A brand that sells hobby electronics online wants a foldable GPS camera quadcopter for first-time owners. They carry it in a day bag, fly it in parks and watch live video on a phone. Much of the brand's present loss is returns: aircraft that arrive with something snapped after a parcel journey, or that break in the first clumsy landing. An ordinary knock should therefore cost the owner nothing, or at most a blade.

It must stay in the under-250 g class, which many countries treat more lightly. GPS must hold it in place when the sticks are released. Owners buy spare batteries and charge one indoors while flying another, so batteries charge outside the aircraft, from the lead in the box.

It retails at about US$120. The works cost, without handset and case, should stay under US$38.

The maker is a consumer-electronics firm with a toolroom, plastics, press and board-assembly shops and a packing line. Regional suppliers offer castings, machined and turned parts, springs, rubber, extrusions, sheet goods, motors and cells.

| Need | Target or limit |
|---|---|
| Volume | 60,000 a year |
| Take-off mass, with battery | under 250 g |
| Folded, blades fitted | within 155 × 125 × 70 mm |
| Hover, full charge to empty | 30 min |
| Landing on one front foot at three times its weight, skidding | 7.5 N up, 4 N outward and 4 N rearward; nothing breaks |
| Camera view | from level to straight down within 4 s |
| Charging lead | micro-USB B, plug body 10.5 × 7.5 mm |
| Owner's jobs | battery changed without tools; blade changed with one hand tool |

---

## What 250 g and half an hour leave

At 249 g the aircraft weighs 2.44 N, so each rotor carries 0.61 N in hover. I estimate 6 mN·m at 9,000 rpm for that: 0.006 × 942 rad/s × 4 = 22.6 W at the shafts, and 32 W from the battery with losses and electronics. Half an hour takes 16 Wh. Two 2.2 Ah lithium polymer cells in series give 7.4 × 2.2 = 16.3 Wh and weigh 82 g, a third of the aircraft.

That fixes the rotors at 131 mm. With 110 mm rotors the shaft power rises by 131/110, to 27 W, and hover falls to about 26 minutes.

The landing is the worst structural case. The front foot stands 82 mm from its hinge axis and 36 mm below the arm. The three forces together tilt the hinge with 0.70 N·m and try to fold the arm with 4 × 71 + 4 × 40 = 444 N·mm.

## Four long arms in a small bag

| Choice | Taken | Rejected, and why |
|---|---|---|
| Stowing the arms | Front pair folds back above the rear pair, which folds forward | All in one plane: an arm is 93 mm long over knuckle and motor pod, so two in line need 186 mm, over the 155 limit |
| Arms | Folding | Fixed: the motor pods alone span about 210 mm |
| Camera | One tilt axis, electronic stabilising | Three-axis gimbal: two more motors and frames, with no mass left and a tight cost |
| Battery | Slides in from the tail | Belly door: a 35 mm opening in a 46 mm hull cuts away the floor that ties the hinges together |
| Cells | Two in series | Two in parallel: 26 A at full throttle instead of 13 A |

The front arms' undersides stand at 36.2 mm above the ground and the rear ones' at 14 mm. The rear arms fold first, because the front legs sweep through the place where the open rear arms stand. Folded, their motor pods pass the hull's front corners with about 0.5 mm. These corners are rounded to 4.5 mm, as 3 mm would leave only about 0.1 mm and the pods might touch.

Front and rear rotor axes are 138 mm apart, which leaves 7 mm between the blade circles in plan. The front blades sweep over the edge of the head. Their motors lean 3° outboard, which lifts the inner tips by up to 65.5 × sin 3° = 3.4 mm. I estimate 5 mm of clearance at rest and about 2 mm in the skidding landing at worst tolerances.

## A hinge that gives way before it breaks

Each arm turns on a post moulded with the lower body, 5.8 mm across with a 2.1 mm core at its root. Its section modulus is 18.8 mm³, so 0.70 N·m gives 37 MPa if the post stands alone. PC-ABS yields near 50 MPa, but the 0.5 mm root fillet raises the peak about 1.9 times, to some 70 MPa. A ring in the top shell steadies the post's upper end; its share has to be worked out, and the root thickened if that is too little. Steel pins would be stronger, but add four pieces and their fitting; the cost aim decides for moulded posts.

A keyed acetal cam slides on the post and drops two teeth into notches in the arm. The notches lie 7° past the open and folded stops, so the spring presses the arm against its stop. The spring has 0.9 mm wire, 2.5 coils and a rate of 7.9 N/mm; squeezed by 3.1 mm it gives 25 N. On a 10 mm washer that holds the arm flat up to 25 × 5 / 82 = 1.5 N of thrust, before its own weight helps; full thrust is about 1.3 N, taken as 1.4 N.

I estimate that the detent holds 0.2 N·m, or 0.3 with the landing's friction. The worst skid brings 0.44, so the arm swings back until its leg meets the open rear arm. That may cost a rear blade; the owner then opens the arm again. A stiffer detent spring, and a cam with larger keys and teeth, must raise the 0.2 above 0.44 − 0.1 = 0.34 N·m, so that the arm gives way only in harder knocks; the present keys, 1 mm² each and 2.35 mm off the axis, would press the post with 340 / (2 × 2.35) = 72 MPa. Folding then takes more force, and post and notches have to be tested with the added twist.

## Rotors

The motors are bought 1503 outrunners with direct drive. Hover needs 6 mN·m of their 7 rated. Full throttle needs 13 at 14,000 rpm, which is their whole peak, and lifts an estimated 540 g, or 2.2 times the weight.

Each blade turns on a shoulder screw, so it swings away from a knock and comes off with one hex key. At 14,000 rpm a 1.1 g blade pulls 0.0011 × 0.033 × 1,466² = 78 N. The hub sees 78 / (3.5 × 2.1) = 11 MPa beside its bore, against about 100 for moist glass-filled nylon. The screw's 1.5 mm neck bends at about 78 × 2.3 / 0.33 = 540 MPa, against 940 for class 10.9; preload and throttle cycles come on top, so its fatigue has to be worked out and spin-tested.

## Battery and connector

The tail is the battery's own cap, with a moulded latch that hooks into the belly. The bay guides the pack with 0.3 mm a side, closing to 0.15 mm before the connector's blades meet. Four poles of 8 A, used in pairs, carry the 13 A peak. The charger, its chips not in the model yet, sits in the pack, behind an 11.2 × 8.4 mm window for the lead's plug. Its micro-USB socket stands upright on the pack's board with its mouth 1.6 mm inside the nose, where the plug's body can follow it; two legs through the board take the pull of the lead.

## Camera

A 6 mm stepper with a 136:1 gearhead lies on the tilt axis. The 4 g camera, 5 mm off balance, needs 0.2 mN·m; the drive gives 12. It turns 30° a second, and its gearing holds the angle with the power off.

## Materials and processes at 60,000 a year

This volume pays for moulds, so the shapes must draw: hidden ribs lean 0.7° and the textured top shell 2°. PC-ABS goes where the hinge loads are highest; most other mouldings are cheaper ABS.

| Pieces | Material | Process and what it asks |
|---|---|---|
| Lower body, arms, hinge caps | PC-ABS | Injection moulded; hollow arms open downward |
| Top shell, deck, arm covers, button, camera housing and mount, battery case | ABS | Injection moulded; slides only in top shell, camera bracket and battery tray |
| Reflectors | ABS | Moulded, then chromed |
| Nose band, lenses, windows, faceplate | PC | Moulded; polished cavities for band, lenses and faceplate |
| Blades, two hands | PA6-GF30 | Moulded with blunt edges |
| Detent cams | Acetal | Moulded |
| Detent springs | Spring steel | Coiled |
| Blade screws | 23MnB4 | Headed, thread rolled, hardened |
| Heat spreader | Aluminium | Blanked |
| Pads | Foam, silicone | Die cut |
| Boards | FR-4 | Etched and reflowed |

All four hinges share one cam, spring, cap, washer and screw. One reflector fits both sides. Motors, cells, camera, GPS, tilt drive, connectors and standard screws are bought.

## Wires that survive folding

Five 26 AWG wires run through each arm, pass round the post and leave at the back of the knuckle, which stays inside the body at every angle. They rise in a bow of about equal length open and folded, outside the battery bay's walls, to one keyed plug. A motor phase peaks at 3.9 A on a pole rated at 4 A.

The GPS stands on posts above the main board, under plastic alone. The video board lies over slots in the belly, with a spreader below it.

## Assembly and service

1. Fit motor, leads and light in each arm, then its cover.
2. Fit video board and camera mount to the lower body.
3. Seat the arms, then cams, springs and caps from above.
4. Screw down deck and main board; plug in the leads; add GPS and button.
5. Lower the top shell and drive four screws from below.
6. Fit the blades, then the battery.

Four screws open the aircraft. The camera mount is bonded and replaced whole.

## Check against the brief

The model that follows has neither the stronger detent nor the lighter shells yet; both hold up its release.

| Target | Verdict |
|---|---|
| 60,000 a year | Met: every made piece uses a series process; at a minute a set, each mould runs 1,000 h a year |
| Under 250 g | Missed on the present estimate: 251 g plus 4 g of wires, and the boards' chips, with the charger's, come on top. Bought parts make up 135 g of estimates, so a built one must be weighed. Thinner walls, first in top shell, deck and battery case, must take at least 6 g and the weight of those undrawn parts off the 116 g of made parts; their stiffness then has to be tested |
| 155 × 125 × 70 mm folded | Met: about 138 × 113 × 60 mm, blades included |
| 30 min hover | Missed already at 255 g, with just under 30 min to empty. At 249 g it is 16.3 Wh / 32 W = 30.5 min, to be tested once the weight is off; about 20 min in practice |
| Landing, nothing breaks | Missed with the present detent: the arm folds in the worst skid, which may cost a rear blade. Open too: some 70 MPa at the post's root, with the twist on top, until the ring's share is known and tested |
| Parcel journey, ordinary knocks | Not shown: needs drops in the box and knocks with the arms open |
| Level to straight down in 4 s | Met: 90° in 3 s |
| Micro-USB lead | Room for the plug met, at least 0.35 mm all round, with the socket behind it; the charger's chips are not drawn, so they must be laid out and charging tested |
| Owner's jobs | Met: hand latch; one screw a blade |
| Holding its place | To be tested: GPS, compass and a downward flow camera serve it |
| US$38 | Not costed: parts and assembly must be priced before release. Moulded posts, ABS, shared hinge pieces and a single tilt axis serve it |

Other points stay open. Blade clearance over the head is thin after a bad landing; if blades touch in trials, the motors must lean further. The motor plugs have almost no current in hand, and the motors no torque: their heating at full throttle must be measured, and the throttle limit lowered if it is too high. Folded, all four feet stand behind the centre of mass, so the aircraft rests nose down on the camera mount; a foot under the belly's front must take that load. The radios still need tuning, and live video a range test.

design.py (build123d, millimetres) builds the pieces and their assembly, and ends with product, the parts list, where each made piece names the folder of its shop programs. Its other words: bodies: what moves as one, the first standing still; joins: how the copies of a body hold; joints: a tree, each at 0 in the pose drawn; stops: copies that meet at the end of a range; followers: pushed along until they touch; springs: their two ends; cables: drawn only; order: each copy with the way it comes from, and how far; show: about six seconds of the product at work; limbs: a latch, tab or flap that bends as part of its piece; yearly: how many are made in a year; spec: the ratings, loads, sizes and flows of such a product; drives: what moves each axis; tools: tool points with their payload; balances: it walks, flies, swims or balances. Part 1 of 3:

FILE: design.py
"""Folding GPS camera quadcopter, 249 g class. The nose points to -y, +x is its left side."""
import functools
import math
from bisect import bisect
from typing import NamedTuple

from build123d import *


WALL = 1.2  # shells
SIDE_WALL = 1.3  # sides and ribs of the lower body
THIN = 1.1  # arms, ribs and small mouldings
DRAFT = 0.7  # ribs, bosses and hidden walls
SHELL_DRAFT = 2  # the textured top shell
GLUE = 0.05  # bond line

# Screws for plastics: thread, pilot, clearance hole, boss, all
SHELL_SCREW, SHELL_PILOT, SHELL_CLEAR, SHELL_BOSS = 1.7, 1.35, 1.9, 3.8
SMALL_SCREW, SMALL_PILOT, SMALL_CLEAR, SMALL_BOSS = 1.4, 1.1, 1.6, 3.2
LONG_PILOT, SHORT_PILOT = 4.5, 3.5  # depths for the small screws, 5 and 4 long

# Heights of the body
BELLY = 12.4
FLOOR = BELLY + WALL
WAIST_SEAM = 20.5
SHOULDER_SEAM = 24.1
SHOULDER_KNEE, SHOULDER_TOP = 31, 35.6
CHIN = 34.8  # underside of the head
CHIN_TOP = CHIN + WALL
HEAD_RIM = 36.5
SLOT_TOP = 49.9  # the head's eaves over the front arms
PLAN_Z = 45  # the height at which the plan holds

# Plan of the body, left half: corners (x, y, radius)
NOSE_Y, NOSE_R, NOSE_SWEEP = -85.4, 30, 24.7
NOSE_WALL = 2.6
HEAD_X, HEAD_END = 33.1, -22.6
WAIST_X, WAIST_Y = 22.1, -11.6
TAIL_X, TAIL_Y = 20.85, 42.2
SHOULDER = [(22.2, 15.3, 0), (35, 28.6, 3), (30.4, 46.4, 1.5), (24.4, 46.4, 0), (24.4, 42.9, 0)]
SHOULDER_BEVELS, SHOULDER_BLEND = (42, 28), 0.9  # front and outer facet, and the rounds between them
FLARE = [(10, 22), (21.9, 22), (23.9, 41.9), (10, 41.9)]  # so that the front arms fold over it
HULL = [(23, -46), (22.95, WAIST_Y), (21.7, 43.05)]  # at the waist seam
HULL_RAKE, HULL_LEAN, HULL_R = 26, 4.5, 4.5  # the round corners clear the folded rear motor pods
SIDE_SEAM = [(-8.5, WAIST_SEAM), (-10.8, SLOT_TOP)]  # (y, z) of the upright seam behind the front arms
PIP_Y, PIP_TOP, PIP_D = -7, 25.8, 1.2  # the small bead on the side, behind each front arm
FENCE_Y, FENCE_TOP = -23.5, 47
CHIN_PLAN = [(29.9, -68.4, 3), (31.3, -56, 0), (31.5, -28.5, 4), (23.1, -14, 0)]
CHIN_RAMP_Y, CHIN_RAMP, CHIN_LIP, CHIN_BIB = -73.5, 42, 38.4, 42.6
FOOT_AT, FOOT_ROOT, FOOT_TIP = (22.9, 37.6), 8.4, 4.4

# The back in sections: y, heights at BACK_X, then (x, z) of the cheek and of the widest line
BACK_X = (0, 5, 10, 15, 20, 25, 28.5)
BACK = [(-86, 44.9, 44.2, 43.9, 43.8, 43.2, 41.6, 39.8, 30.4, 37.6, 31.2, 35.0),
        (-78, 49.3, 48.1, 47.4, 47.8, 47.9, 46.5, 44.4, 31.0, 41.4, 32.0, 38.0),
        (-72, 51.8, 50.6, 49.8, 50.2, 50.8, 49.9, 47.9, 31.7, 44.4, 32.9, 40.0),
        (-66, 53.8, 52.8, 52.1, 52.3, 53.0, 52.7, 51.3, 32.3, 47.2, 33.6, 40.8),
        (-60, 55.4, 54.5, 54.0, 54.0, 54.3, 54.1, 53.1, 32.8, 49.2, 34.2, 41.4),
        (-50, 57.2, 56.4, 56.1, 55.9, 55.8, 55.5, 54.7, 33.8, 51.4, 35.8, 42.4),
        (-40, 58.3, 57.6, 57.4, 57.2, 56.9, 56.4, 55.7, 34.6, 52.8, 37.2, 43.2),
        (-25, 59.1, 58.6, 58.5, 58.3, 58.0, 57.3, 56.5, 35.0, 53.6, 38.0, 44.0),
        (-10, 59.4, 58.9, 58.8, 58.7, 58.4, 57.9, 57.1, 35.0, 54.0, 38.0, 44.0),
        (14, 59.4, 58.9, 58.8, 58.7, 58.4, 57.9, 57.1, 35.0, 54.0, 38.0, 44.0),
        (32, 58.6, 58.4, 58.3, 58.2, 57.9, 57.4, 56.6, 35.0, 53.5, 38.0, 44.0),
        (46, 57.3, 57.3, 57.2, 57.1, 56.8, 56.3, 55.5, 35.0, 52.5, 38.0, 44.0)]

# Nose band and headlamps, (x, z)
BAND = [(0, 45.6), (6, 45.4), (10, 45.5), (14, 46.3), (19, 47.3), (24, 47.1), (28, 45.7), (30.3, 43.5), (30.7, 41.9), (29.4, 40),
        (26, 38.8), (21.5, 38.3), (17, 38.8), (13, 40.4), (9.5, 42), (5, 42.8), (0, 43)]
BAND_T, BAND_DISH, BAND_GAP = 1.5, 0.4, 0.15
BAND_LOBE = (21.3, 42.8, 8.1, 3.4)  # centre and half axes of the dish round each lamp
NOSE_LIP = [(0, 42), (5, 41.8), (9, 41), (12.6, 39.4), (17, 37.6), (21.5, 37.1), (26, 37.5), (30, 38.6), (36, 39.8)]
LAMP_AT, LAMP_W, LAMP_H, LAMP_BACK = (21.2, 42.8), 13.2, 5.6, -69.4
LAMP_THROAT, LENS_FLAT = (6.8, 4.8), 1.6
LAMP_BOARD_Y = LAMP_BACK + 1.2  # the reflector passes the LED as the top shell comes down

BUTTON_Y, BUTTON_D, BUTTON_TOP = -25.5, 10.4, 59.5
BUTTON_SEAT, BUTTON_TRAVEL, BUTTON_PLAY = 56.4, 0.25, 0.4  # the play keeps the shell from holding the switch down
BUTTON_FLANGE = BUTTON_SEAT - BUTTON_PLAY


class Arm(NamedTuple):
    """A left arm: its pivot, underside, open heading and fold, and its sizes along (X) and across (Y) it."""
    x: float
    y: float
    z: float
    heading: float
    fold: float
    reach: float
    jog: float  # the beam's middle beside the pivot
    high: float
    knuckle: float  # height of the root
    ramp: float  # run of the step down to the root
    cant: float  # the motor leans outboard by this angle, which lifts the front blades over the head


FRONT = Arm(27, -32.1, 36.2, -26.7, 113.5, 77, 0, 13.4, 11.4, 2.4, 3)
REAR = Arm(28.5, 29.8, 14, 25.5, 117.5, 77.5, -3.8, 12.6, 9.8, 1.6, 0)
ARM_W, ARM_DRAFT, ARM_EDGE, ARM_ROOF = 9.8, 1.2, 1.1, 1.4
ARM_NECK = (3.7, 17, 29)  # the front beam narrows to this half width between two X
STEP_X, STEP_SKEW = 14.6, 47
GROOVE_X, GROOVE_L, GROOVE_W, GROOVE_DEEP = 37.5, 29, 1.9, 0.4
POD_R, POD_H, POD_OFFSET, POD_FLOOR, SCOOP_R = 10.15, 8, -2.7, 4.4, 14
KNUCKLE_R = 5.5
KNUCKLE_RIB = (135, 1.2, 0.4)  # on a rear knuckle: angle from the arm, width, height
WINDOW_X, WINDOW_L, WINDOW_H = 40.7, 12.6, 3.2
WINDOW_T, WINDOW_BACK = 1.2, 3.6  # the pane, and the light board's face behind the arm's side
COVER_SCREWS, COVER_WELL = (12.5, 60), 2.5
BRACES, BRACE_PITCH, BRACE_Z = 7, 7.9, 6.8  # diagonal ribs against twist
LEG_AT, LEG_TOP, LEG_TIP = (4.6, -0.6), (4.8, 10.4), (3.6, 7.2)
SOLE_H, SOLE_IN = 1.6, 0.35  # the narrower step at a leg's tip
LEG_BACK, LEG_WEBS, LEG_HOLLOW = LEG_AT[0] - LEG_TOP[0] / 2, (-3.4, 2.2), 21

# Hinge, heights above the arm's underside, all
POST_D, POST_PLAY, POST_DRAFT, POST_FILLET, POST_CORE = 5.8, 0.05, 0.5, 0.5, 2
KEY_W, KEY_ROOT, KEY_PLAY, POST_STEP = 1.5, 1.9, 0.1, 7.8
WASHER = (7, 10, 0.2)  # PTFE, under the knuckle
SLEEVE = [(-6, -0.3), (0, -0.3), (0.9, -1.8), (4.1, -1.8), (4.1, 6), (-6, 6)]  # round the post, but for the wires' side
DETENT_FACE, CAM_D, CAM_T, CAM_TOOTH = 8, 8.2, 1.4, 0.9
TOOTH_TIP, TOOTH_RAMP = 5, 19.5  # half angle of the tip, and degrees for each mm of a 40 degree flank; teeth and keys are greased
OVER_CENTRE = 7  # each notch lies so far past its stop: the spring presses the arm against the stop
CAM_SUNK = CAM_TOOTH - OVER_CENTRE / TOOTH_RAMP
CAM_Z = DETENT_FACE + CAM_TOOTH - CAM_SUNK
SPRING_D, SPRING_WIRE, SPRING_COILS, SPRING_FITTED, SPRING_FREE = 7.8, 0.9, 2.5, 5.7, 8.8
SPRING_SEAT = CAM_Z + CAM_T + SPRING_FITTED
HINGE_CAP_D, HINGE_CAP_RIM, HINGE_CAP_T, SOCKET_PLAY = 7.9, 0.6, 1.1, 0.12
POST_TOP = SPRING_SEAT + HINGE_CAP_RIM

# Motor 1503, heights above its mounting face
BELL_D, BELL_RIM, BELL_TOP, BELL_CAP = 18.6, 4.3, 10.1, 1.8
SHAFT_D, SHAFT_TOP = 2, 15.1
MOTOR_PCD, MOTOR_BASE, MOTOR_TUBE, MOTOR_THREAD = 10, 2.2, 6.2, 1.6
STATOR_D, STATOR_Z, STATOR_H = 15, 4.5, 3
BEARING_D, BEARING_H, BEARING_Z = 5, 2.5, (0.7, 5.3)  # MR52ZZ
ROTOR_ANGLES = {"front left": 54, "front right": 122.4, "rear left": 127.4, "rear right": 44.3}

# Blade from its pivot: x, leading edge (y, z), trailing edge (y, z), thickness
BLADE_PIVOT, HUB_D, HUB_H = 5.2, 6.4, 4.9
BLADE = [(1, 2.4, 3.4, -2.4, 2.7, 1.9), (3, 3.4, 4.0, -3.1, 2.6, 1.8), (7, 5.0, 5.1, -4.4, 2.0, 1.5), (12, 6.2, 5.8, -6.1, 1.1, 1.35),
         (19, 6.7, 5.8, -7.4, 0.8, 1.25), (28, 6.9, 5.6, -8.0, 1.1, 1.2), (38, 6.6, 5.2, -7.4, 2.0, 1.15), (48, 6.3, 5.3, -5.6, 3.2, 1.1),
         (55, 5.6, 5.6, -3.7, 4.3, 1.0), (60.3, 4.7, 5.8, -1.0, 5.3, 0.95)]
BLADE_TIP_R = 1.5
BLADE_LAND, BLADE_CAMBER = 0.55, 0.03  # blunt edges
BLADE_SWING, BLADE_SPLAY = (-125.4, 121.8), 12  # of an anticlockwise blade, until it meets the shaft; stowed, off its arm
PIVOT_D, PIVOT_L, PIVOT_HEAD, PIVOT_HEAD_H, PIVOT_THREAD, PIVOT_THREAD_L = 2.8, 2.3, 4.5, 1.2, 2, 2.6
SEAT_D, SEAT_H = 3.7, 1.3  # the bell's tapped seats under the hubs; the screws end 0.65 over the coils
BLADE_PLAY = 0.08  # the hub's end play
HUB_FLOOR = SEAT_H + PIVOT_L - BLADE_PLAY
PIVOT_SOCKET, PIVOT_SOCKET_DEEP = 2, 0.9
PIVOT_PITCH, PIVOT_RELIEF = 0.4, (1.5, 0.4)

# Camera, about its tilt axis
TILT_Y, TILT_Z, TILT_RANGE = -62.5, 21.5, 90
CAMERA_W, CAMERA_H, CAMERA_KNEE, CAMERA_FACE = 24.6, 14.6, 6.8, 9.9
FACE_W, FACE_H, FACE_T, LENS_D = 19.2, 12, 1, 7
CAMERA_SCREWS = [(-7.5, 5.5), (7.5, -5.5)]  # (x, z), one beside each trunnion
CAMERA_PINS, CAMERA_PIN = [(-x, z) for x, z in CAMERA_SCREWS], (1.2, 1.6)
CHEEK_IN, CHEEK_OUT, CHEEK_FRONT, CHEEK_BOTTOM, CHEEK_R, BRIDGE_Y = 12.7, 18.2, -69.7, 13, 6.4, -54
EAR_AT = (22.8, -57)
CAP_X, CAP_DISC, CAP_TOP = CHEEK_OUT + 0.1, 11, 3
CAP_HOLE, CAP_HOLE_AT = 1.1, 4.3  # blind, above the axis
SPIGOT_D, SPIGOT_L, COLLAR_D, COLLAR_L, CAP_SLIT = 8.3, 7.4, 9.8, 1.2, 2  # only the collar is glued
TILT_MOTOR_D, TILT_MOTOR_END, TILT_SHAFT_D, TILT_SHAFT_FLATS, TILT_SHAFT_L = 6, 17, 2, 1.4, 4.4

# Battery and its bay but for the cap
PACK_W, PACK_FRONT, PACK_REAR, PACK_Z, PACK_TOP, PACK_WALL = 34.8, -36.5, 46, 20.8, 45.3, 1
PACK_R, PACK_LEAD, WELD_RIDGE = 2.5, 1.5, 0.35  # corners and chamfer of the nose; the lid's energy director
CELL_W, CELL_L, CELL_T, CELL_Y, CELL_TAPE = 32, 71, 9.4, 9, 0.05
LID_Z, CELL_Z = PACK_TOP - PACK_WALL, PACK_Z + PACK_WALL
CELL_BEDS = [CELL_Z + CELL_TAPE + k * (CELL_T + CELL_TAPE) for k in range(2)]
CELL_TOP = CELL_BEDS[1] + CELL_T  # 3.6 under the lid: the cells can swell by a tenth
TAB_X, CELL_PAD, PIN_COVER = 8, (18, 50, 4), (10.6, 18, 1.5)
THERMISTOR, THERMISTOR_X, THERMISTOR_PADS = (3.8, 22, 0.5), -12, [(-12.9, 9.3), (-11.1, 9.3)]
CHARGE_LAMP = (14, -7.5)  # on the board, behind a hole in the pack's nose
SOCKET, SOCKET_FUNNEL = (12.6, 5.6, 5.6), 0.8  # four-blade battery socket, 2.5 mm pitch
USB_SOCKET, USB_LEG = (7.6, 2.8, 5.4), 3.1  # upright micro-USB B socket; its legs stand so far off its middle
LABEL, LABEL_DEEP = (-12.5, 12.5, -33, 42), 0.1  # a recess in the floor
BAY_X, BAY_SNUG = PACK_W / 2 + 0.3, PACK_W / 2 + 0.15  # the bay closes on the pack's nose before the blades meet
BAY_FLARE, BAY_MOUTH, BAY_TAPER = 37.5, 41.4, (-28, -21)
RAIL_X, RAIL_END, RAIL_GAP, RAIL_RAMP, GUIDE_TOP = 14.6, 32, (-24, 17), 9, 24
PACK_BOARD, PACK_BOARD_R = (32, 21.6, 1), 1
PACK_BOARD_Y, PACK_BOARD_Z = -28.5, CELL_Z + PACK_BOARD[1] / 2
CONTACT_Z, CONTACT_PITCH, CONTACT_HOLE, USB_Z = 40.1, 2.5, 1.2, 27.2
CONTACTS = [(k - 1.5) * CONTACT_PITCH for k in range(4)]
TAIL_CAP = [(24.1, 14.2, 1), (24.1, 35.2, 1), (21, 41, 3), (20.45, 57, 1.2)]  # (x, z)
TAIL_CROWN, TAIL_END, TAIL_AXIS_Z, TAIL_R, TAIL_PLAN_R = 57.5, 52.2, 36, 62, 100
LATCH_W, LATCH_TIP, LATCH_CATCH, LATCH_BARB, LATCH_STOP, LATCH_SWING = 12, 17, 25, BELLY, 17.7, 5
LATCH_T, LATCH_ROOT = (1.3, 2.1), 43.5  # at tip and root; about 6 N lift the barb

# Deck and boards
DECK_Z = PACK_TOP + 0.3
DECK_T = 1
DECK_TOP, DECK_X = DECK_Z + DECK_T, BAY_X + DECK_T
DECK_EAR, DECK_FOOT, DECK_FOOT_Z = (25, -44), (21.1, 20.4), GUIDE_TOP + 0.3
HOOD_RISE, BULKHEAD_TOP = 3, 55.2  # over the bay's mouth
NOSE_SCREW, TAIL_SCREW = (27.2, -60), (27.9, 43.1)
SEAM_RIBS = (-5, 12)  # line the top shell up with the waist
MAIN_BOARD, MAIN_R, MAIN_Y, MAIN_Z = (35, 90, 0.8), 2, -7, 48.9
MAIN_SCREWS = [(14.5, -42), (-14.5, -42), (7, 35), (-7, 35)]
PLUG_Y = -41.3
SWITCH_W, SWITCH_H, SWITCH_BODY, SWITCH_PLUNGER = 6, 5, 3.5, 3.5  # tactile switch 6 x 6 x 5
SWITCH_Z = MAIN_Z + MAIN_BOARD[2]
GPS_Y, GPS_Z, GPS_W, GPS_POST_D = 2, 53.9, 26, 3.4
GPS_POSTS = [(10.7, GPS_Y - 10.7), (-10.7, GPS_Y + 10.7)]
VIDEO_BOARD, VIDEO_R, VIDEO_Y, VIDEO_Z = (26, 38, 0.8), 1.5, -19, 16.5
VIDEO_SCREWS = [(x, VIDEO_Y + y) for x in (-10, 10) for y in (-16, 16)]
ENCODER_AT = (-4.7, -24.7)  # the thermal pad lies under it
SPREADER_T, SPREADER_HOLE, PAD_T, PAD_GAP, PAD_W, PAD_R = 0.3, 3.5, 1.5, 1.3, 8, 1.5
FLOW_Y, FLOW_D, FLOW_Z = 7.5, 5, 15.7
LIGHT_BOARD = (14, 5, 0.8)
AERIAL_D, CONTROL_AERIAL, VIDEO_AERIAL = 2.4, 48, 24  # half a wave at 2.4 and at 5 GHz

# Where the leads end on the boards, all. Sockets are JST SH, 1 mm pitch: x, y, turn, poles. The link alone has five.
MAIN_SOCKETS = {"left lamp": (13, -48.7, 0, 2), "right lamp": (-13, -48.7, 0, 2), "tilt": (4.5, -48.7, 0, 4), "video": (-4.5, -48.7, 0, 5), "gps": (0, 32, 0, 6)}
VIDEO_SOCKETS = {"link": (3.8, -34.7, 0, 5), "camera": (-4.5, -34.7, 0, 4), "flow": (-4.1, -3.3, 180, 4)}
SH_MOUTH, SH_BACK, SH_HIGH, SH_PLUG = -2.6, 1.7, 2.9, -4.6
# Each arm has a Molex Pico-Lock, 2 mm pitch. From the board's end: three phases, an empty pole, the light's two wires.
ARM_SOCKET_X, ARM_SOCKET_Y, ARM_POLES = 11.4, {FRONT: -30.7, REAR: 25}, (5, 3, 1, -3, -5)
LOCK_W, LOCK_MOUTH, LOCK_BACK, LOCK_HIGH, LOCK_PLUG = 16, -4.2, 3.3, 2, -5.2
LIGHT_PADS, LAMP_PADS = [(1.1, 1.2), (-1.1, 1.2)], [(-5.4, -1.1), (5.4, -1.1)]
WIRE_D, WIRE_STACK, WIRE_LANE = 0.8, (1.7, 2.55, 3.4, 4.25, 5.1), 2.7
WIRE_RING, WIRE_FAN = 6.8, (199, 191, 183, 175, 167)  # where the wires rise beside the knuckle: radius, and angles from the arm
MAIN_COAX, VIDEO_COAX = (-10.25, -10), (4.2, -3.2)


def tan(degrees):
    return math.tan(math.radians(degrees))


def both(half):
    """The corners of a symmetric outline from those of its +x half."""
    return [*half, *((-p[0], *p[1:]) for p in reversed(half) if p[0])]


def sides(x, y):
    return [(x, y), (-x, y)]


def oblong(x0, x1, y0, y1, r=0):
    return [(x0, y0, r), (x1, y0, r), (x1, y1, r), (x0, y1, r)]


def block(x0, x1, y0, y1, z0, z1):
    return Solid.make_box(x1 - x0, y1 - y0, z1 - z0, Plane((x0, y0, z0)))


def post(d, z0, z1, draft=DRAFT):
    """A boss or a cored hole, d across at z1 and wider toward its root at z0."""
    root, foot = d / 2 + abs(z1 - z0) * tan(draft), Plane((0, 0, z0), z_dir=(0, 0, z1 - z0))
    return Solid.make_cone(root, d / 2, abs(z1 - z0), foot) if draft else Solid.make_cylinder(d / 2, abs(z1 - z0), foot)


def drafted(corners, z0, z1, lean, at=None, inset=0):
    """A prism on anticlockwise corners (x, y, radius) that hold at height at. Its walls stand in by inset and lean
    inward by lean degrees as they rise; each is one number, or one for each side."""
    n, at = len(corners), z0 if at is None else at
    lean, inset = (v if isinstance(v, (list, tuple)) else [v] * n for v in (lean, inset))
    spots = [Vector(*c[:2]) for c in corners]
    ways = [(spots[(i + 1) % n] - spots[i]).normalized() for i in range(n)]
    inward = [Vector(-w.Y, w.X) for w in ways]
    shifts = [[inset[i] + (z - at) * tan(lean[i]) for i in range(n)] for z in (z0, z1)]
    rings = ([], [])
    for i in range(n):
        a, b = ways[i - 1], ways[i]
        turn = math.atan2(a.cross(b).Z, a.dot(b))
        given, hand = corners[i][2] if len(corners[i]) > 2 else 0, math.copysign(1, turn)
        radii = [given - hand * (s[i] + s[i - 1]) / 2 for s in shifts]
        radii = radii if given and min(radii) > 0.15 else (0, 0)
        for ring, s, z, r in zip(rings, shifts, (z0, z1), radii):
            p = spots[i] + Vector(0, 0, z) + inward[i - 1] * s[i - 1] + a * ((s[i] - s[i - 1] * math.cos(turn)) / a.dot(inward[i]))
            start, end = p - a * (r * abs(math.tan(turn / 2))), p + b * (r * abs(math.tan(turn / 2)))
            centre = start + inward[i - 1] * (hand * r)
            arc = Edge.make_three_point_arc(start, centre + (p - centre).normalized() * r, end) if r else None
            ring.append((start, end, arc, centre, turn))
    faces = [Face(Wire([e for i, c in enumerate(ring) for e in (c[2], Edge.make_line(c[1], ring[(i + 1) % n][0])) if e is not None])) for ring in rings]
    for i, (low, high) in enumerate(zip(*rings)):
        faces.append(Face(Wire.make_polygon([low[1], rings[0][(i + 1) % n][0], rings[1][(i + 1) % n][0], high[1]])))
        if low[2] is not None and math.hypot(*tuple(low[3] - high[3])[:2]) < 1e-7:
            faces.append(Face.revolve(Edge.make_line(low[0], high[0]), abs(math.degrees(low[4])), Axis(low[3], (0, 0, low[4]))))
        elif low[2] is not None:
            faces.append(Face.make_surface_from_curves(low[2], high[2]))
    return Solid(Shell(faces)).fix()


def rib(x0, x1, y0, y1, z0, z1):
    """A drafted rib that has these sizes at its tip z1 and its root at z0."""
    return drafted(oblong(x0, x1, y0, y1), min(z0, z1), max(z0, z1), DRAFT if z1 > z0 else -DRAFT, at=z1)


def across(points, x0, x1):
    """A side profile (y, z) drawn out from x0 to x1."""
    return Solid.extrude(Face(Wire.make_polygon([(x0, y, z) for y, z in points])), (x1 - x0, 0, 0))


def pair(shape):
    return [shape, shape.mirror(Plane.YZ)]


def turned(*profile):
    """A solid of revolution about z on corners (r, z)."""
    return Solid.revolve(Face(Wire.make_polygon([(r, 0, z) for r, z in profile])), 360, Axis.Z)


def ring(inner, outer, z0, z1):
    return turned((inner / 2, z0), (outer / 2, z0), (outer / 2, z1), (inner / 2, z1))


def faired(rows, count):
    """Rows at even steps of their first number, on curves that pass through the given ones and never overshoot them."""
    steps = [b[0] - a[0] for a, b in zip(rows, rows[1:])]
    rates = [[(v - u) / h for u, v in zip(a, b)] for a, b, h in zip(rows, rows[1:], steps)]
    slopes = [rates[0], *([2 * p * q / (p + q) if p * q > 0 else 0 for p, q in zip(a, b)] for a, b in zip(rates, rates[1:])), rates[-1]]
    out = []
    for i in range(count):
        s = rows[0][0] + i * sum(steps) / (count - 1)
        k = min(bisect([r[0] for r in rows], s) - 1, len(steps) - 1)
        t, h = (s - rows[k][0]) / steps[k], steps[k]
        out.append([(1 + 2 * t) * (1 - t) ** 2 * a + t * (1 - t) ** 2 * h * p + t * t * (3 - 2 * t) * b + t * t * (t - 1) * h * q
                    for a, b, p, q in zip(rows[k], rows[k + 1], slopes[k], slopes[k + 1])])
    return out


def pivot(arm, folded=False):
    """The frame of a left arm."""
    return Location((arm.x, arm.y, arm.z), (0, 0, arm.heading + folded * arm.fold * (1 if arm is FRONT else -1)))


def nose_y(x):
    return NOSE_Y + x * tan(NOSE_SWEEP)


def tail_y(z):
    return TAIL_Y + (PLAN_Z - z) * tan(SHELL_DRAFT)


# ---------------------------------------------------------------- top shell
SKIRT = 12  # the shell's drafted outside is drawn down to here and trimmed at the seams


@functools.cache
def back(wall=0):
    """The sculpted back with its ridge and brows, or the room under it."""
    grid = [[*(Vector(x, r[0], z) for x, z in zip(BACK_X, r[1:8])), Vector(r[8], r[0], r[9]), Vector(r[10], r[0], r[11])] for r in faired(BACK, 23)]
    wires = []
    for j, row in enumerate(grid):
        points = []
        for i, p in enumerate(row):
            way = row[min(i + 1, len(row) - 1)] - row[max(i - 1, 0)]
            normal = Vector(0, 0, 1) if i == 0 else Vector(1, 0, 0) if i == len(row) - 1 else Vector(-way.Z, 0, way.X).normalized()
            along = grid[min(j + 1, len(grid) - 1)][i] - grid[max(j - 1, 0)][i]
            points.append(p - normal * (wall * math.hypot(1, along.dot(normal) / along.Y)))
        down = Vector(tan(SHELL_DRAFT), 0, -1)
        foot = points[-1] + down * (points[-1].Z - SKIRT + 1 + wall)
        ends = [points[1] - points[0] + Vector(0, 0, 0.7 * (points[1] - points[0]).Z), down * 5]
        flip = lambda v: Vector(-v.X, v.Y, v.Z)
        wires.append(Wire([Edge.make_spline(points, ends, parameters=list(range(len(points))), scale=False), Edge.make_line(points[-1], foot),
                           Edge.make_line(foot, flip(foot)), Edge.make_line(flip(foot), flip(points[-1])),
                           Edge.make_spline([flip(p) for p in points[::-1]], [-flip(e) for e in ends[::-1]], parameters=list(range(len(points))), scale=False)]))
    return Solid.make_loft(wires)


@functools.cache
def body_plan(wall=0, nose=0):
    """The drafted walls of nose, head and waist; with a wall, the room inside them, open at the tail."""
    corners = both([(0, NOSE_Y, NOSE_R), (HEAD_X, nose_y(HEAD_X), 5), (HEAD_X, HEAD_END, 2), (WAIST_X, WAIST_Y, 1), (TAIL_X, TAIL_Y, 0)])
    inset = [nose, wall, wall, wall, -4 * wall, wall, wall, wall, nose]
    return drafted(corners, SKIRT - wall, 62, SHELL_DRAFT, at=PLAN_Z, inset=inset)


@functools.cache
def behind_nose(depth):
    """All that lies deeper than depth behind the nose's face."""
    return drafted(both([(0, NOSE_Y, NOSE_R), (60, nose_y(60), 0), (60, -40, 0)]), SKIRT, 70, SHELL_DRAFT, at=PLAN_Z, inset=depth)


def shoulder(wall=0):
    """The faceted housing over the left rear hinge, or its room."""
    corners = [(15, SHOULDER[0][1], 0), *SHOULDER, (15, SHOULDER[-1][1], 0)]
    facets = [(12, 4.7), SHOULDER[1][:2], (26.9, 60), (12, 60)]
    lean = [*SHOULDER_BEVELS, 0, 0]
    walls = drafted(corners, SKIRT - wall, SHOULDER_TOP - wall, SHELL_DRAFT, at=SHOULDER_SEAM, inset=wall)
    housing = (walls & drafted(facets, SKIRT - 3, SHOULDER_TOP + 1, lean, at=SHOULDER_KNEE, inset=[0.25 + wall / math.cos(math.radians(a)) for a in lean])).solid()
    if wall:
        return housing
    bevels = [face for face in housing.faces() if 0.3 < face.normal_at().Z < 0.9]
    return housing.fillet(SHOULDER_BLEND, [e for e in housing.edges() if e.bounding_box().min.Z > SHOULDER_KNEE and any(e in face.edges() for face in bevels) and 16 < e.center().X and e.center().Y < 45])


def band_outline(grow=0):
    """The goggle-shaped band, drawn out along y through the nose."""
    points = both(BAND)
    normals = [(Vector(*points[(i + 1) % len(points)]) - Vector(*points[i - 1])).normalized() for i in range(len(points))]
    edge = Edge.make_spline([(x - n.Y * grow, -100, z + n.X * grow) for (x, z), n in zip(points, normals)], periodic=True)
    return Solid.extrude(Face(Wire([edge])), (0, 34, 0))


def lamp_ports():
    port = Solid.extrude(Face(Wire.make_ellipse(LAMP_W / 2 - 0.9, LAMP_H / 2 + 0.1, Plane((LAMP_AT[0], -90, LAMP_AT[1]), (1, 0, 0), (0, 1, 0)))), (0, 23, 0))
    return pair(port)


@functools.cache
def top_skin():
    with BuildPart() as skin:
        add(back())
        add(body_plan(), mode=Mode.INTERSECT)
        edges = [e for e in skin.edges() if e.bounding_box().min.Z > 53 and abs(e.center().X) > 18 and e.center().Y > HEAD_END - 2]
        fillet(edges, 0.7)
        add(pair(shoulder()))
        side = WAIST_X + (PLAN_Z - PIP_TOP) * tan(SHELL_DRAFT) - 0.15
        pip = post(PIP_D, SKIRT, PIP_TOP, SHELL_DRAFT)
        add(pair(Pos(side, PIP_Y) * pip.fillet(0.5, [pip.edges().sort_by(Axis.Z)[-1]])))
        add(pair(drafted(FLARE, SHOULDER_TOP - 0.5, 43, [30, 27, SHELL_DRAFT, 0], at=SHOULDER_TOP)))
    return skin.part


@functools.cache
def top_room():
    """All that the core forms under the top shell: its room and seams, less the bosses."""
    (y0, z0), (y1, z1) = SIDE_SEAM
    with BuildPart() as room:
        add(back(WALL))
        add(body_plan(WALL, NOSE_WALL), mode=Mode.INTERSECT)
        add(pair(rib(15, 30, y1 - 5, y1 + 3, 60, z1 - 4) - body_plan(WALL + 0.7, NOSE_WALL)), mode=Mode.SUBTRACT)  # thickens the corner where the eaves meet the waist
        add(pair(shoulder(WALL)))
        add(across([(-110, 0), (70, 0), (70, SHOULDER_SEAM), (14.4, SHOULDER_SEAM), (14.3, z0), (y0, z0), (y1 + 0.15, z1 - 2), (y1 - 0.5, z1 - 0.6), (y1 - 2, z1), (-23.2, z1), (-26, z1 - 1), (-30, z1 - 1),
                    (-30.5, HEAD_RIM), (-110, HEAD_RIM)], -60, 60))
        add(pair(pivot(FRONT) * drafted(oblong(-2, 20, -ARM_W / 2 - 0.15, 8), -2, z1 - 1 - FRONT.z, ARM_DRAFT, at=0)))  # backs up the open arm's stop
        with BuildSketch(Plane.XZ.offset(90)):
            with BuildLine():
                lip = Spline(*[(-x, z) for x, z in NOSE_LIP[:0:-1]], *NOSE_LIP)
                Polyline(lip @ 1, (NOSE_LIP[-1][0], 30), (-NOSE_LIP[-1][0], 30), lip @ 0)
            make_face()
        under_lip = extrude(amount=-36, mode=Mode.PRIVATE)
        add(under_lip & across([(-95, 25), (-20, 25), (-92, 45.5), (-95, 45.5)], -45, 45))
        bore = HINGE_CAP_D / 2 + SOCKET_PLAY
        socket = turned((bore + 0.3, 0), (bore + THIN, 0), (bore + THIN + 0.1, 8), (bore - 0.08, 8), (bore, 0.3))  # finds the hinge's cap and steadies the post
        for arm in (FRONT, REAR):
            add(pair(pivot(arm) * Pos(0, 0, SPRING_SEAT - 0.3) * socket), mode=Mode.SUBTRACT)
        x, y = TAIL_SCREW
        add(pair(rib(x - 3, x + 4, y - SHELL_BOSS / 2, y + 3, SHOULDER_TOP, SHOULDER_SEAM)), mode=Mode.SUBTRACT)
        with Locations(*sides(*NOSE_SCREW)):
            add(post(SHELL_BOSS, 58, CHIN_TOP), mode=Mode.SUBTRACT)
            add(post(SHELL_PILOT, CHIN_TOP - 1, CHIN_TOP + 5.6, 0))
        with Locations(*sides(*TAIL_SCREW)):
            add(post(SHELL_PILOT - 0.13, SHOULDER_SEAM - 1, SHOULDER_TOP - 2, 0.55))
        with Locations((0, BUTTON_Y)):
            add(post(BUTTON_D + 2.8, 60, BUTTON_SEAT), mode=Mode.SUBTRACT)
            add(post(BUTTON_D + 0.5, BUTTON_SEAT - 1, 61))
            add(block(-0.95, 0.95, 0, 7.5, BUTTON_SEAT - 1, BUTTON_SEAT + 1))  # keyway of the button
    return room.part


@functools.cache
def band_pocket():
    """The seat of the band and the two lamp ports behind it."""
    return (band_outline(BAND_GAP) - behind_nose(BAND_T + GLUE)).fuse(*(p - behind_nose(NOSE_WALL + 1) for p in lamp_ports()))


def make_top_shell():
    with BuildPart() as shell:
        add(top_skin())
        add(top_room(), mode=Mode.SUBTRACT)
        add(band_pocket(), mode=Mode.SUBTRACT)
    return shell.part


# ---------------------------------------------------------------- lower body
def hull(top, wall=0):
    """The tray under the waist with its raked front, carried up to top; with a wall, its room, open at the tail."""
    inset = [wall, wall, -4 * wall, wall, wall, wall / math.cos(math.radians(HULL_RAKE))]
    corners = both([(*HULL[0], HULL_R + wall / 2), *HULL[1:]])
    low = drafted(corners, FLOOR if wall else BELLY, WAIST_SEAM, [-HULL_LEAN, -HULL_LEAN, -DRAFT, -HULL_LEAN, -HULL_LEAN, -HULL_RAKE], at=WAIST_SEAM, inset=inset)
    high = drafted(corners, WAIST_SEAM, top, [-DRAFT] * 5 + [-HULL_RAKE], inset=inset)
    return low.fuse(high - block(-40, 40, -90, -50, CHIN_TOP + 0.5, 70))


def chin(top, wall=0):
    """The tray under the head, with a ramp up to the nose's lip."""
    corners = both([(0, NOSE_Y + 3.3, NOSE_R - 3), *CHIN_PLAN])
    y = CHIN_RAMP_Y + wall / math.cos(math.radians(CHIN_RAMP))
    ramp = across([(y + 2 * tan(CHIN_RAMP), CHIN - 2), (y - 20 * tan(CHIN_RAMP), CHIN + 20), (-100, CHIN - 2)], -40, 40)
    return drafted(corners, CHIN_TOP if wall else CHIN, top, -DRAFT, at=CHIN, inset=wall) - ramp


def hips(top, wall=0):
    """The lower halves of both rear hinge housings."""
    corners = both([(SHOULDER[0][0], 14.5, 0), *SHOULDER])
    return drafted(corners, FLOOR if wall else BELLY, top, -DRAFT, at=SHOULDER_SEAM, inset=wall)


@functools.cache
def foot():
    with BuildPart() as cone:
        with BuildSketch(Plane.XZ):
            Polygon((0, 0), (FOOT_TIP / 2, 0), (FOOT_ROOT / 2, BELLY), (0, BELLY), align=None)
            fillet(vertices().group_by(Axis.Y)[0].sort_by(Axis.X)[-1], 1.4)
        revolve()
    return cone.part


def lower_skin(top):
    with BuildPart() as skin:
        add([hull(top), chin(top), hips(top)])
        with Locations(*sides(*FOOT_AT)):
            add(foot())
    return skin.part


def post_d(z):
    return POST_D - 2 * z * tan(POST_DRAFT)


@functools.cache
def hinge_post():
    """The post that an arm turns on, from the arm's underside; two keyways hold the detent cam."""
    bed = -WASHER[2]
    with BuildPart() as part:
        add([post(post_d(POST_TOP), bed, POST_TOP, POST_DRAFT), post(WASHER[0] + 1, bed - 0.5, bed, 0)])
        fillet(part.edges().filter_by_position(Axis.Z, bed - 0.01, bed + 0.01).filter_by(GeomType.CIRCLE).sort_by(SortBy.RADIUS)[0], POST_FILLET)
        chamfer(part.faces().sort_by(Axis.Z)[-1].edges(), 0.3)
        half = (KEY_W + KEY_PLAY) / 2
        for y in (-1, 1):
            add(drafted(oblong(-half, half, *sorted((y * KEY_ROOT, y * 4))), POST_STEP, POST_TOP + 1, -POST_DRAFT), mode=Mode.SUBTRACT)
        add(post(SHELL_PILOT, POST_TOP + 1, POST_TOP - 7.5, 0), mode=Mode.SUBTRACT)
    return part.part


@functools.cache
def lower_recesses():
    """Cores of the posts, screw wells and holes that open downward."""
    cores = [Pos(x, y, arm.z) * post(POST_CORE, -3, POST_STEP - 1.3, POST_DRAFT) for arm in (FRONT, REAR) for x, y in sides(arm.x, arm.y)]
    wells = [Pos(x, y) * post(3.5, BELLY - 1, SHOULDER_SEAM - WALL, 0.5) for x, y in sides(*TAIL_SCREW)]
    return cores + wells + [Pos(x, y) * post(SMALL_PILOT, CHIN - 1, CHIN + LONG_PILOT, 0) for x, y in sides(*EAR_AT)]


def seam_y(z):
    (y0, z0), (y1, z1) = SIDE_SEAM
    return y0 - 0.1 + (y1 - y0) * (z - z0) / (z1 - z0)


def above_rim():
    """What lies over the lower body's rim: chin lip, wings, waist seam, hinge housings."""
    rim = across([(-110, CHIN_LIP), (-44.1, CHIN_LIP), (-44, CHIN_TOP), (seam_y(CHIN_TOP), CHIN_TOP), (seam_y(WAIST_SEAM), WAIST_SEAM),
                  (14.5, WAIST_SEAM), (14.6, SHOULDER_SEAM), (70, SHOULDER_SEAM), (70, 70), (-110, 70)], -60, 60)
    return rim - drafted(oblong(-9.5, 9.5, -120, -70), CHIN_LIP - 1, CHIN_BIB, [0, 45, 3, 45], at=CHIN_BIB)  # the bib between the lamps


def arm_slots():
    """The rear arms swing in these; the far edge stops the open arm."""
    stop = [tuple((pivot(REAR) * Pos(x, ARM_W / 2 - REAR.jog + 0.03)).position)[:2] for x in (40, 3)]
    return pair(drafted([(24.9, 12), (65, 12), *stop, (24.9, 36)], FLOOR, 30, -DRAFT, at=REAR.z))


def seam_rib(y):
    """Stands inside the top shell's rim, with a lead-in."""
    blank = rib(BAY_X + 0.5, WAIST_X, y - WALL / 2, y + WALL / 2, FLOOR - 0.2, GUIDE_TOP) & body_plan(WALL + 0.08)
    return blank - Pos(WAIST_X - 2.2, y, GUIDE_TOP) * Rot(0, 50, 0) * block(-2, 6, -1, 1, 0, 4)


def make_lower_body():
    with BuildPart() as body:
        add(lower_skin(FENCE_TOP))
        add([hull(50, SIDE_WALL), chin(50, WALL), hips(50, WALL)], mode=Mode.SUBTRACT)
        add(above_rim(), mode=Mode.SUBTRACT)
        fence = across([(FENCE_Y, CHIN_TOP - 1), (seam_y(CHIN_TOP - 1), CHIN_TOP - 1), (seam_y(FENCE_TOP), FENCE_TOP), (FENCE_Y + 1, FENCE_TOP)], 0, 40)
        add(pair(fence & drafted(oblong(21.65, 23.2, -40, 0), CHIN_TOP - 1, FENCE_TOP, 0.55, at=CHIN_TOP)))
        add(pair(pivot(FRONT, True) * drafted(oblong(12.5, 15.5, ARM_NECK[0] + 0.03, 5.2), -0.5, 2.5, DRAFT, at=0)))  # stops the folded front arm
        add(pair(pivot(FRONT) * drafted(oblong(4.2, 7.3, -11, -ARM_W / 2 - 0.03), -0.5, 3, DRAFT, at=0)))  # stops the open one
        add(arm_slots(), mode=Mode.SUBTRACT)
        add(pair(rib(23.5, 24.83, 18.2, 23, FLOOR - 0.2, SHOULDER_SEAM)))
        # Hinge posts, the rear ones on pads
        add(pair(pivot(REAR) * post(WASHER[1], -0.6, -WASHER[2], 0)))
        for arm in (FRONT, REAR):
            add(pair(pivot(arm) * hinge_post()))
        with Locations(*sides(*FOOT_AT)):
            add(post(FOOT_TIP - 1.9, FLOOR + 0.3, 2.5, 8), mode=Mode.SUBTRACT)
        # Battery rails under both ends of the pack, each with a ramp, and side guides that flare at the mouth and close on the pack's nose
        rail = rib(RAIL_X - SIDE_WALL / 2, RAIL_X + SIDE_WALL / 2, -30, BAY_MOUTH + 1, FLOOR - 0.2, PACK_Z)
        for start, end in ((RAIL_END, 50), RAIL_GAP):
            rail -= across([(start, PACK_Z), (start + RAIL_RAMP, FLOOR), (end - 0.1, FLOOR), (end, PACK_Z)], 0, 20)
        add(pair(rail))
        snug = BAY_SNUG - (LID_Z - GUIDE_TOP) * tan(0.55)
        for face in ([(snug, -35), (snug, BAY_TAPER[0]), (BAY_X, BAY_TAPER[1])], *([(BAY_X, y - 1.5), (BAY_X, y + 1.5)] for y in SEAM_RIBS),
                     [(BAY_X, 24), (BAY_X, BAY_FLARE), (BAY_X + 2.4, BAY_MOUTH + 1)]):
            add(pair(drafted([*((x + SIDE_WALL, y) for x, y in face), *face[::-1]], FLOOR - 0.2, GUIDE_TOP, DRAFT, at=GUIDE_TOP)))
        for y in SEAM_RIBS:
            add(pair(seam_rib(y)))
        # The corners behind the rear arms take the top shell's screws
        x, y = TAIL_SCREW
        add(pair((rib(x - 3, x + 4, y - 3, y + 3, FLOOR - 0.2, SHOULDER_SEAM) & hips(SHOULDER_SEAM, WALL / 2)) - arm_slots()[0]))
        # Holders of the headlamp boards: a ledge and a back
        back, ledge = LAMP_BOARD_Y + LIGHT_BOARD[2] + GLUE, LAMP_AT[1] - LIGHT_BOARD[1] / 2
        for y, top in ((LAMP_BOARD_Y, ledge), (back, ledge + LIGHT_BOARD[1] - 0.5)):
            add(pair(rib(LAMP_AT[0] - 3, LAMP_AT[0] + 3, y, back + WALL, CHIN_TOP - 0.2, top)))
        # Bosses of deck, camera bracket and video board
        for places, root, top, pilot in ((sides(*DECK_EAR), CHIN_TOP, DECK_Z, LONG_PILOT), (sides(*DECK_FOOT), FLOOR, DECK_FOOT_Z, LONG_PILOT),
                                         (VIDEO_SCREWS, FLOOR, VIDEO_Z, SHORT_PILOT)):
            with Locations(*places):
                add(post(SMALL_BOSS, root - 0.2, top))
                add(post(SMALL_PILOT, top + 1, top - pilot, 0), mode=Mode.SUBTRACT)
        with Locations(*VIDEO_SCREWS):
            add(post(4.8, FLOOR - 0.2, VIDEO_Z - PAD_GAP - SPREADER_T) - post(2, 0, 30, 0))
        with Locations(*sides(*EAR_AT)):
            add(post(SMALL_BOSS, CHIN_TOP - 0.2, CHIN + LONG_PILOT + 1))
        with Locations((0, FLOW_Y)):
            add(post(FLOW_D + 2.3, FLOOR - 0.2, FLOW_Z))
            add(post(FLOW_D + 2 * GLUE, FLOW_Z + 1, BELLY - 1, 0), mode=Mode.SUBTRACT)
        add(lower_recesses(), mode=Mode.SUBTRACT)
        # Cooling slots, latch window, wire ways and screw holes
        with BuildSketch(Plane.XY.offset(BELLY - 1)):
            with Locations((0, VIDEO_Y)), GridLocations(12, 3.4, 2, 7):
                SlotOverall(9.5, 1.6)
            with Locations((0, (LATCH_TIP - 1.5 + LATCH_CATCH + 0.15) / 2)):
                RectangleRounded(LATCH_W + 3, LATCH_CATCH + 0.15 - LATCH_TIP + 1.5, 1)
        extrude(amount=WALL + 1.2, mode=Mode.SUBTRACT)
        with BuildSketch(Plane.XY.offset(CHIN - 0.5)):
            with Locations(*sides((CHEEK_IN + CHEEK_OUT) / 2, TILT_Y + 3.5)):
                SlotOverall(7.4, 3.2, rotation=90)  # passes a four-pole plug
            with Locations(*sides(*NOSE_SCREW)):
                Circle(SHELL_CLEAR / 2)
        extrude(amount=WALL + 1, mode=Mode.SUBTRACT)
        with Locations(*sides(*TAIL_SCREW)):
            add(post(SHELL_CLEAR, BELLY, SHOULDER_SEAM, 0), mode=Mode.SUBTRACT)
    return body.part


# ---------------------------------------------------------------- nose band, headlamps, button
def lamp_ring(inset, depth):
    """An oval of the headlamp on the slanted nose, depth behind the band's face, about the middle of the lamp's throat."""
    slant = math.radians(NOSE_SWEEP)
    y = nose_y(LAMP_AT[0]) - (PLAN_Z - LAMP_AT[1]) * tan(SHELL_DRAFT) + depth / math.cos(slant) - LAMP_BACK
    return Wire.make_ellipse(LAMP_W / 2 - 1.3 * inset, LAMP_H / 2 - inset, Plane((0, y, 0), (math.cos(slant), math.sin(slant), 0), (-math.sin(slant), math.cos(slant), 0)))


def lamp_throat(inset, y):
    return Wire.make_ellipse(LAMP_THROAT[0] / 2 - 1.25 * inset, LAMP_THROAT[1] / 2 - inset, Plane((0, y, 0), (1, 0, 0), (0, 1, 0)))


def lamp_cone(inset=0):
    return Solid.make_loft([lamp_ring(inset, 0), lamp_throat(inset, 0)])


def lamp_bowl(inset=0):
    return Solid.make_loft([lamp_ring(1 + inset, -0.2), lamp_throat(1.05 + inset, 0.2)])


def lamp_layer(front, rear):
    """The slab between two depths behind the band's face."""
    face = Face(lamp_ring(-6, front))
    return Solid.extrude(face, (0, (rear - front) / math.cos(math.radians(NOSE_SWEEP)), 0))


def lamp_places():
    return [Location((LAMP_AT[0], LAMP_BACK, LAMP_AT[1])), Location((-LAMP_AT[0], LAMP_BACK, LAMP_AT[1]), (0, 180, 0))]


def make_reflector():
    with BuildPart() as reflector:
        add(lamp_cone())
        add(lamp_bowl(), mode=Mode.SUBTRACT)
    return reflector.part


def make_headlamp_lens():
    with BuildPart() as lens:
        add(lamp_bowl(GLUE))
        add(lamp_layer(0.2, 1.3), mode=Mode.INTERSECT)
        split(bisect_by=Plane.XY.offset(-LENS_FLAT))  # a flat for the gate
    return lens.part


@functools.cache
def band_recesses():
    """The dish round each lamp, and the reflector's seat."""
    x, z, a, b = BAND_LOBE
    dish = Solid.extrude(Face(Wire.make_ellipse(a, b, Plane((x, -90, z), (1, 0, 0), (0, 1, 0)))), (0, 24, 0)) - behind_nose(BAND_DISH)
    return pair(dish.fuse(lamp_places()[0] * lamp_cone(-GLUE)))


def make_nose_band():
    with BuildPart() as band:
        add(band_outline())
        add(behind_nose(0), mode=Mode.INTERSECT)
        add(behind_nose(BAND_T), mode=Mode.SUBTRACT)
        add(band_recesses(), mode=Mode.SUBTRACT)
    return band.part


@functools.cache
def button_skin():
    with BuildPart() as button:
        add(post(BUTTON_D, BUTTON_FLANGE, BUTTON_TOP))
        fillet(button.edges().sort_by(Axis.Z)[-1], 0.5)
        add(post(BUTTON_D + 2.2, BUTTON_FLANGE - 1, BUTTON_FLANGE))
        add(rib(-0.75, 0.75, 4.5, 6.1, BUTTON_FLANGE - 0.2, BUTTON_SEAT + 0.55))  # key
        with BuildSketch(Plane.XY.offset(BUTTON_TOP)):  # the sunk power sign
            Circle(2.3)
            Circle(1.8, mode=Mode.SUBTRACT)
            with Locations((0, -2)):
                Rectangle(2.4, 3, mode=Mode.SUBTRACT)
            with Locations((0, -1.5)):
                SlotOverall(3.4, 0.5, rotation=90)
        extrude(amount=-0.2, mode=Mode.SUBTRACT)
    return button.part

def make_power_button():
    seat = SWITCH_Z + SWITCH_H
    with BuildPart() as button:
        add(button_skin())
        add(post(BUTTON_D - 2.1, BUTTON_FLANGE - 1.5, BUTTON_TOP - WALL), mode=Mode.SUBTRACT)
        add(post(5.5, BUTTON_TOP - 1, seat - 0.9))  # stem
        add(post(2.8, seat - 1, BUTTON_TOP - WALL), mode=Mode.SUBTRACT)
        add(post(SWITCH_PLUNGER + 0.2, seat - 1, seat, 0), mode=Mode.SUBTRACT)  # sits on the switch's plunger
    return button.part


# ---------------------------------------------------------------- arms
# Drawn for the front left and rear right places: X from the pivot to the motor, the pod set off toward -Y.
def pod_at(arm):
    return (arm.reach, arm.jog + POD_OFFSET)


def motor_seat(arm):
    """The motor's mounting face, from the pod's axis. It leans about the middle of the pod's rim."""
    return Location((0, 0, POD_H), (0, arm.cant, 0)) * Pos(0, 0, POD_FLOOR - POD_H)


def over_floor(arm, depth=0):
    """All that lies over the pod's floor, or over its underside at this depth."""
    return motor_seat(arm) * block(-SCOOP_R, SCOOP_R, -SCOOP_R, SCOOP_R, -depth, arm.high)


@functools.cache
def arm_plan(arm, inset=0):
    half, (neck, x0, x1) = ARM_W / 2 - inset, ARM_NECK
    if arm is FRONT:
        beam = [(0, -half), (arm.reach, -half), (arm.reach, half), (x1, half), (x0, neck - inset), (0, neck - inset)]
    else:
        beam = [(0, inset - 4.6), (5.5 + inset / 3, arm.jog - half), (arm.reach, arm.jog - half), (arm.reach, arm.jog + half), (0, arm.jog + half)]
    with BuildSketch() as plan:
        Polygon(*beam, align=None)
        Circle(KNUCKLE_R - inset)
        with Locations(pod_at(arm)):
            Circle(POD_R - inset)
        corners = lambda lo, hi: [v for v in plan.vertices() if lo < v.X < hi]
        fillet(corners(60, arm.reach - 2), 6 + inset)
        fillet(corners(10, 35), 12) if arm is FRONT else fillet([v for v in corners(5, 7) if v.Y < -5], 3.5 - inset)
        fillet([v for v in corners(-1, 5.6) if abs(math.hypot(v.X, v.Y) - KNUCKLE_R + inset) < 1e-3], 3 + inset)
    return plan.sketch


def step(arm, wall=0):
    """What is missing above the root, where the arm passes under the shell."""
    drop, run = arm.high - arm.knuckle, arm.ramp
    profile = [(-40, arm.knuckle), (-run, arm.knuckle), (run, arm.high + drop), (-40, arm.high + drop)]
    cut = Solid.extrude(Face(Wire.make_polygon([(x + wall * 0.6, -40, z - wall) for x, z in profile])), (0, 80, 0))
    return Location((STEP_X, arm.jog), (0, 0, -STEP_SKEW)) * cut


def scoop(arm, wall=0):
    """The hollow sweep round the motor's bell."""
    with BuildPart() as part:
        with BuildSketch(Plane.XZ):
            with BuildLine():
                rim, top = POD_R + 0.3 + wall * 0.6, SCOOP_R + wall + 0.2
                sweep = SagittaArc((rim, POD_H - wall), (top, arm.high + 0.6), -0.7)
                Polyline(sweep @ 1, (0, arm.high + 0.6), (0, POD_H - wall), sweep @ 0)
            make_face()
        revolve()
    return Location(pod_at(arm)) * motor_seat(arm) * Pos(0, 0, -POD_FLOOR) * part.part


def detent_teeth(d, over=0):
    """Two teeth along X, d across, that point down from z = 0. Their flanks are helical, and run on by over at both ends."""
    sections = []
    for z in (-CAM_TOOTH - over, -CAM_TOOTH / 2, over):
        half = tan(TOOTH_TIP + (z + CAM_TOOTH) * TOOTH_RAMP)
        sections.append(Wire.make_polygon([(x, y * x * half, z) for x, y in ((2, -1), (5, -1), (5, 1), (2, 1))]))
    tooth = Solid.make_loft(sections) & post(d, -2, 2, 0)
    return [tooth, Rot(0, 0, 180) * tooth]


def motor_screws():
    return [(0, MOTOR_PCD / 2), (0, -MOTOR_PCD / 2)]


@functools.cache
def arm_skin(arm):
    with BuildPart() as skin:
        extrude(arm_plan(arm), arm.high, taper=ARM_DRAFT)
        fillet(skin.faces().sort_by(Axis.Z)[-1].edges(), ARM_EDGE)
        if arm is REAR:
            angle, wide, proud = KNUCKLE_RIB
            add(Rot(0, 0, angle) * drafted(oblong(KNUCKLE_R - 1, KNUCKLE_R + proud, -wide / 2, wide / 2), 0, arm.knuckle, ARM_DRAFT))
        add([step(arm), scoop(arm)], mode=Mode.SUBTRACT)
        with Locations(pod_at(arm)):
            add(post(2 * (POD_R - 1.25), POD_H + 1, POD_FLOOR - 1) & over_floor(arm), mode=Mode.SUBTRACT)
        with BuildSketch(Plane.XY.offset(arm.high)):
            with Locations((GROOVE_X, arm.jog + 0.3)):
                SlotOverall(GROOVE_L, GROOVE_W)
        extrude(amount=-GROOVE_DEEP, taper=10, mode=Mode.SUBTRACT)
        # Seat of the detent cam, notched at the open and the folded place
        add(post(CAM_D + 0.35, arm.high, DETENT_FACE), mode=Mode.SUBTRACT)
        with Locations(*[Location((0, 0, DETENT_FACE), (0, 0, angle)) for angle in (OVER_CENTRE, -arm.fold - OVER_CENTRE)]):
            add(detent_teeth(CAM_D + 0.2, 0.04), mode=Mode.SUBTRACT)
    return skin.part


@functools.cache
def arm_room(arm):
    """The channel for the wires, less its bosses, with the notches in its walls."""
    with BuildPart() as room:
        extrude(arm_plan(arm, THIN), arm.high - ARM_ROOF, taper=ARM_DRAFT)
        add([step(arm, WALL), scoop(arm, WALL), post(2 * KNUCKLE_R + 0.4, arm.high, DETENT_FACE - 1.8)], mode=Mode.SUBTRACT)
        with Locations(pod_at(arm)):
            add(post(2 * POD_R - 0.3, arm.high, POD_FLOOR - WALL - 1) & over_floor(arm, WALL), mode=Mode.SUBTRACT)
            if arm is FRONT:  # a bulkhead and two webs tie the leg to the pod
                add(rib(LEG_BACK + 0.1, LEG_BACK + 0.1 + THIN, -POD_R, POD_R, POD_FLOOR, -1), mode=Mode.SUBTRACT)
                add([rib(LEG_AT[0], POD_R, y - THIN / 2, y + THIN / 2, POD_FLOOR, -1) for y in LEG_WEBS], mode=Mode.SUBTRACT)
                add([rib(1, LEG_BACK + 0.5, y - 1.2, y + 1.2, POD_FLOOR, WALL) for y in (-8.4, 8.4)], mode=Mode.SUBTRACT)  # the cover's end bears here
            else:
                add(rib(7.9, 10, -3, 3, POD_FLOOR, WALL), mode=Mode.SUBTRACT)  # the cover's end bears here
        with Locations(*[Location((COVER_SCREWS[1] - k * BRACE_PITCH, arm.jog), (0, 0, 45 * (-1) ** k)) for k in range(BRACES)]):
            add(rib(-6.2, 6.2, -0.47, 0.47, arm.high, BRACE_Z), mode=Mode.SUBTRACT)
        with Locations(*[(x, arm.jog) for x in COVER_SCREWS]):
            add(post(SMALL_BOSS - 0.2, arm.high, COVER_WELL), mode=Mode.SUBTRACT)
            add(post(SMALL_PILOT, COVER_WELL - 1, COVER_WELL + 4.6, 0))
        add(drafted(SLEEVE, WALL, arm.high, -DRAFT), mode=Mode.SUBTRACT)  # carries the arm's moment to the post, and backs the cover
        add(post(post_d(DETENT_FACE - 1.8) + 2 * POST_PLAY + 0.02, 0, DETENT_FACE - 1.8, 0.55))
        add(rib(-KNUCKLE_R - 1, -2.9, -2.9, -0.3, -1, DETENT_FACE - 2.2))  # the wires leave here
        with Locations((WINDOW_X, arm.jog - ARM_W / 2)):
            add(rib(-WINDOW_L / 2, WINDOW_L / 2, -1, 2, -1, WINDOW_H))
    return room.part


def leg(wall=0, ends=(-LEG_HOLLOW, POD_FLOOR + 1)):
    """The tapered front leg between two heights; with a wall, the hollow in it, open under the motor."""
    (t0, w0), (t1, w1), (x, y) = LEG_TOP, LEG_TIP, tuple(Vector(*pod_at(FRONT)) + Vector(*LEG_AT))[:2]
    lean = [-math.degrees(math.atan((a - b) / 2 / FRONT.z)) for a, b in ((w0, w1), (t0, t1))] * 2
    return drafted(oblong(x - t0 / 2, x + t0 / 2, y - w0 / 2, y + w0 / 2, 1.5), *ends, lean, at=0, inset=wall)


def fluted_leg():
    x, y = pod_at(FRONT)[0] + LEG_BACK + LEG_TOP[0], pod_at(FRONT)[1] + LEG_AT[1]
    flute = Face(Wire.make_polygon([(x - 0.2, y, 0), (x + 0.4, y - 1.5, 0), (x + 0.4, y + 1.5, 0)]))
    with BuildPart() as shaft:
        add(leg(0, (SOLE_H - FRONT.z, POD_FLOOR - WALL + 0.2)))
        chamfer(shaft.faces().sort_by(Axis.Z)[0].edges(), 0.2)
        add(leg(SOLE_IN, (-FRONT.z, SOLE_H - FRONT.z)))
        fillet(shaft.faces().sort_by(Axis.Z)[0].edges(), 0.5)
        extrude(flute, FRONT.z, (-tan(0.55), 0, -1), mode=Mode.SUBTRACT)
    return shaft.part


@functools.cache
def arm_shell(arm):
    with BuildPart() as shell:
        add(arm_skin(arm))
        add(arm_room(arm), mode=Mode.SUBTRACT)
        add(post(post_d(DETENT_FACE - 1.8) + 2 * POST_PLAY, 5, arm.high, 0), mode=Mode.SUBTRACT)  # runs on the post
        if arm is FRONT:
            add(fluted_leg())
            add(leg(THIN), mode=Mode.SUBTRACT)
        with BuildSketch(Plane.XY.offset(2)):  # motor screws, shaft end and leads
            with Locations(pod_at(arm)), Locations(((motor_seat(arm) * Pos(0, 0, -WALL / 2)).position.X, 0)):
                Circle(1.6)
                with Locations(*motor_screws()):
                    Circle(0.9)
                with Locations((-6.1, 0)):
                    RectangleRounded(4, 4.2, 1)
        extrude(amount=POD_FLOOR - 1, mode=Mode.SUBTRACT)
    return shell.part


def cover_end(arm):
    return arm.reach + (LEG_BACK - 0.2 if arm is FRONT else POD_R - THIN - 0.1)


def cover_wells(arm):
    return [Pos(x, arm.jog) * post(3, -1, COVER_WELL - WALL + 0.1) for x in COVER_SCREWS]


def cover_bore():
    """Runs on the post; the chamfer clears the post's fillet."""
    bore = POST_D / 2 + POST_PLAY
    return turned((0, 0), (bore + 0.25, 0), (bore, 0.25), (bore, WALL), (0, WALL))


@functools.cache
def arm_cover(arm):
    """The plate under an arm."""
    with BuildPart() as cover:
        extrude(arm_plan(arm, THIN + 0.1), WALL)
        if arm is FRONT:  # ends at the leg's bulkhead
            split(bisect_by=Plane.YZ.offset(cover_end(arm)), keep=Keep.BOTTOM)
        with Locations(*[(x, arm.jog) for x in COVER_SCREWS]):
            add(post(4.9, WALL - 0.1, COVER_WELL))
            add(post(SMALL_CLEAR, 0, COVER_WELL + 1, 0), mode=Mode.SUBTRACT)
        add(cover_wells(arm), mode=Mode.SUBTRACT)
        add(cover_bore(), mode=Mode.SUBTRACT)
    return cover.part


def make_front_left_arm():
    return arm_shell(FRONT)


def make_front_right_arm():
    return mirror(arm_shell(FRONT), Plane.XZ)


def make_rear_left_arm():
    return mirror(arm_shell(REAR), Plane.XZ)


def make_rear_right_arm():
    return arm_shell(REAR)
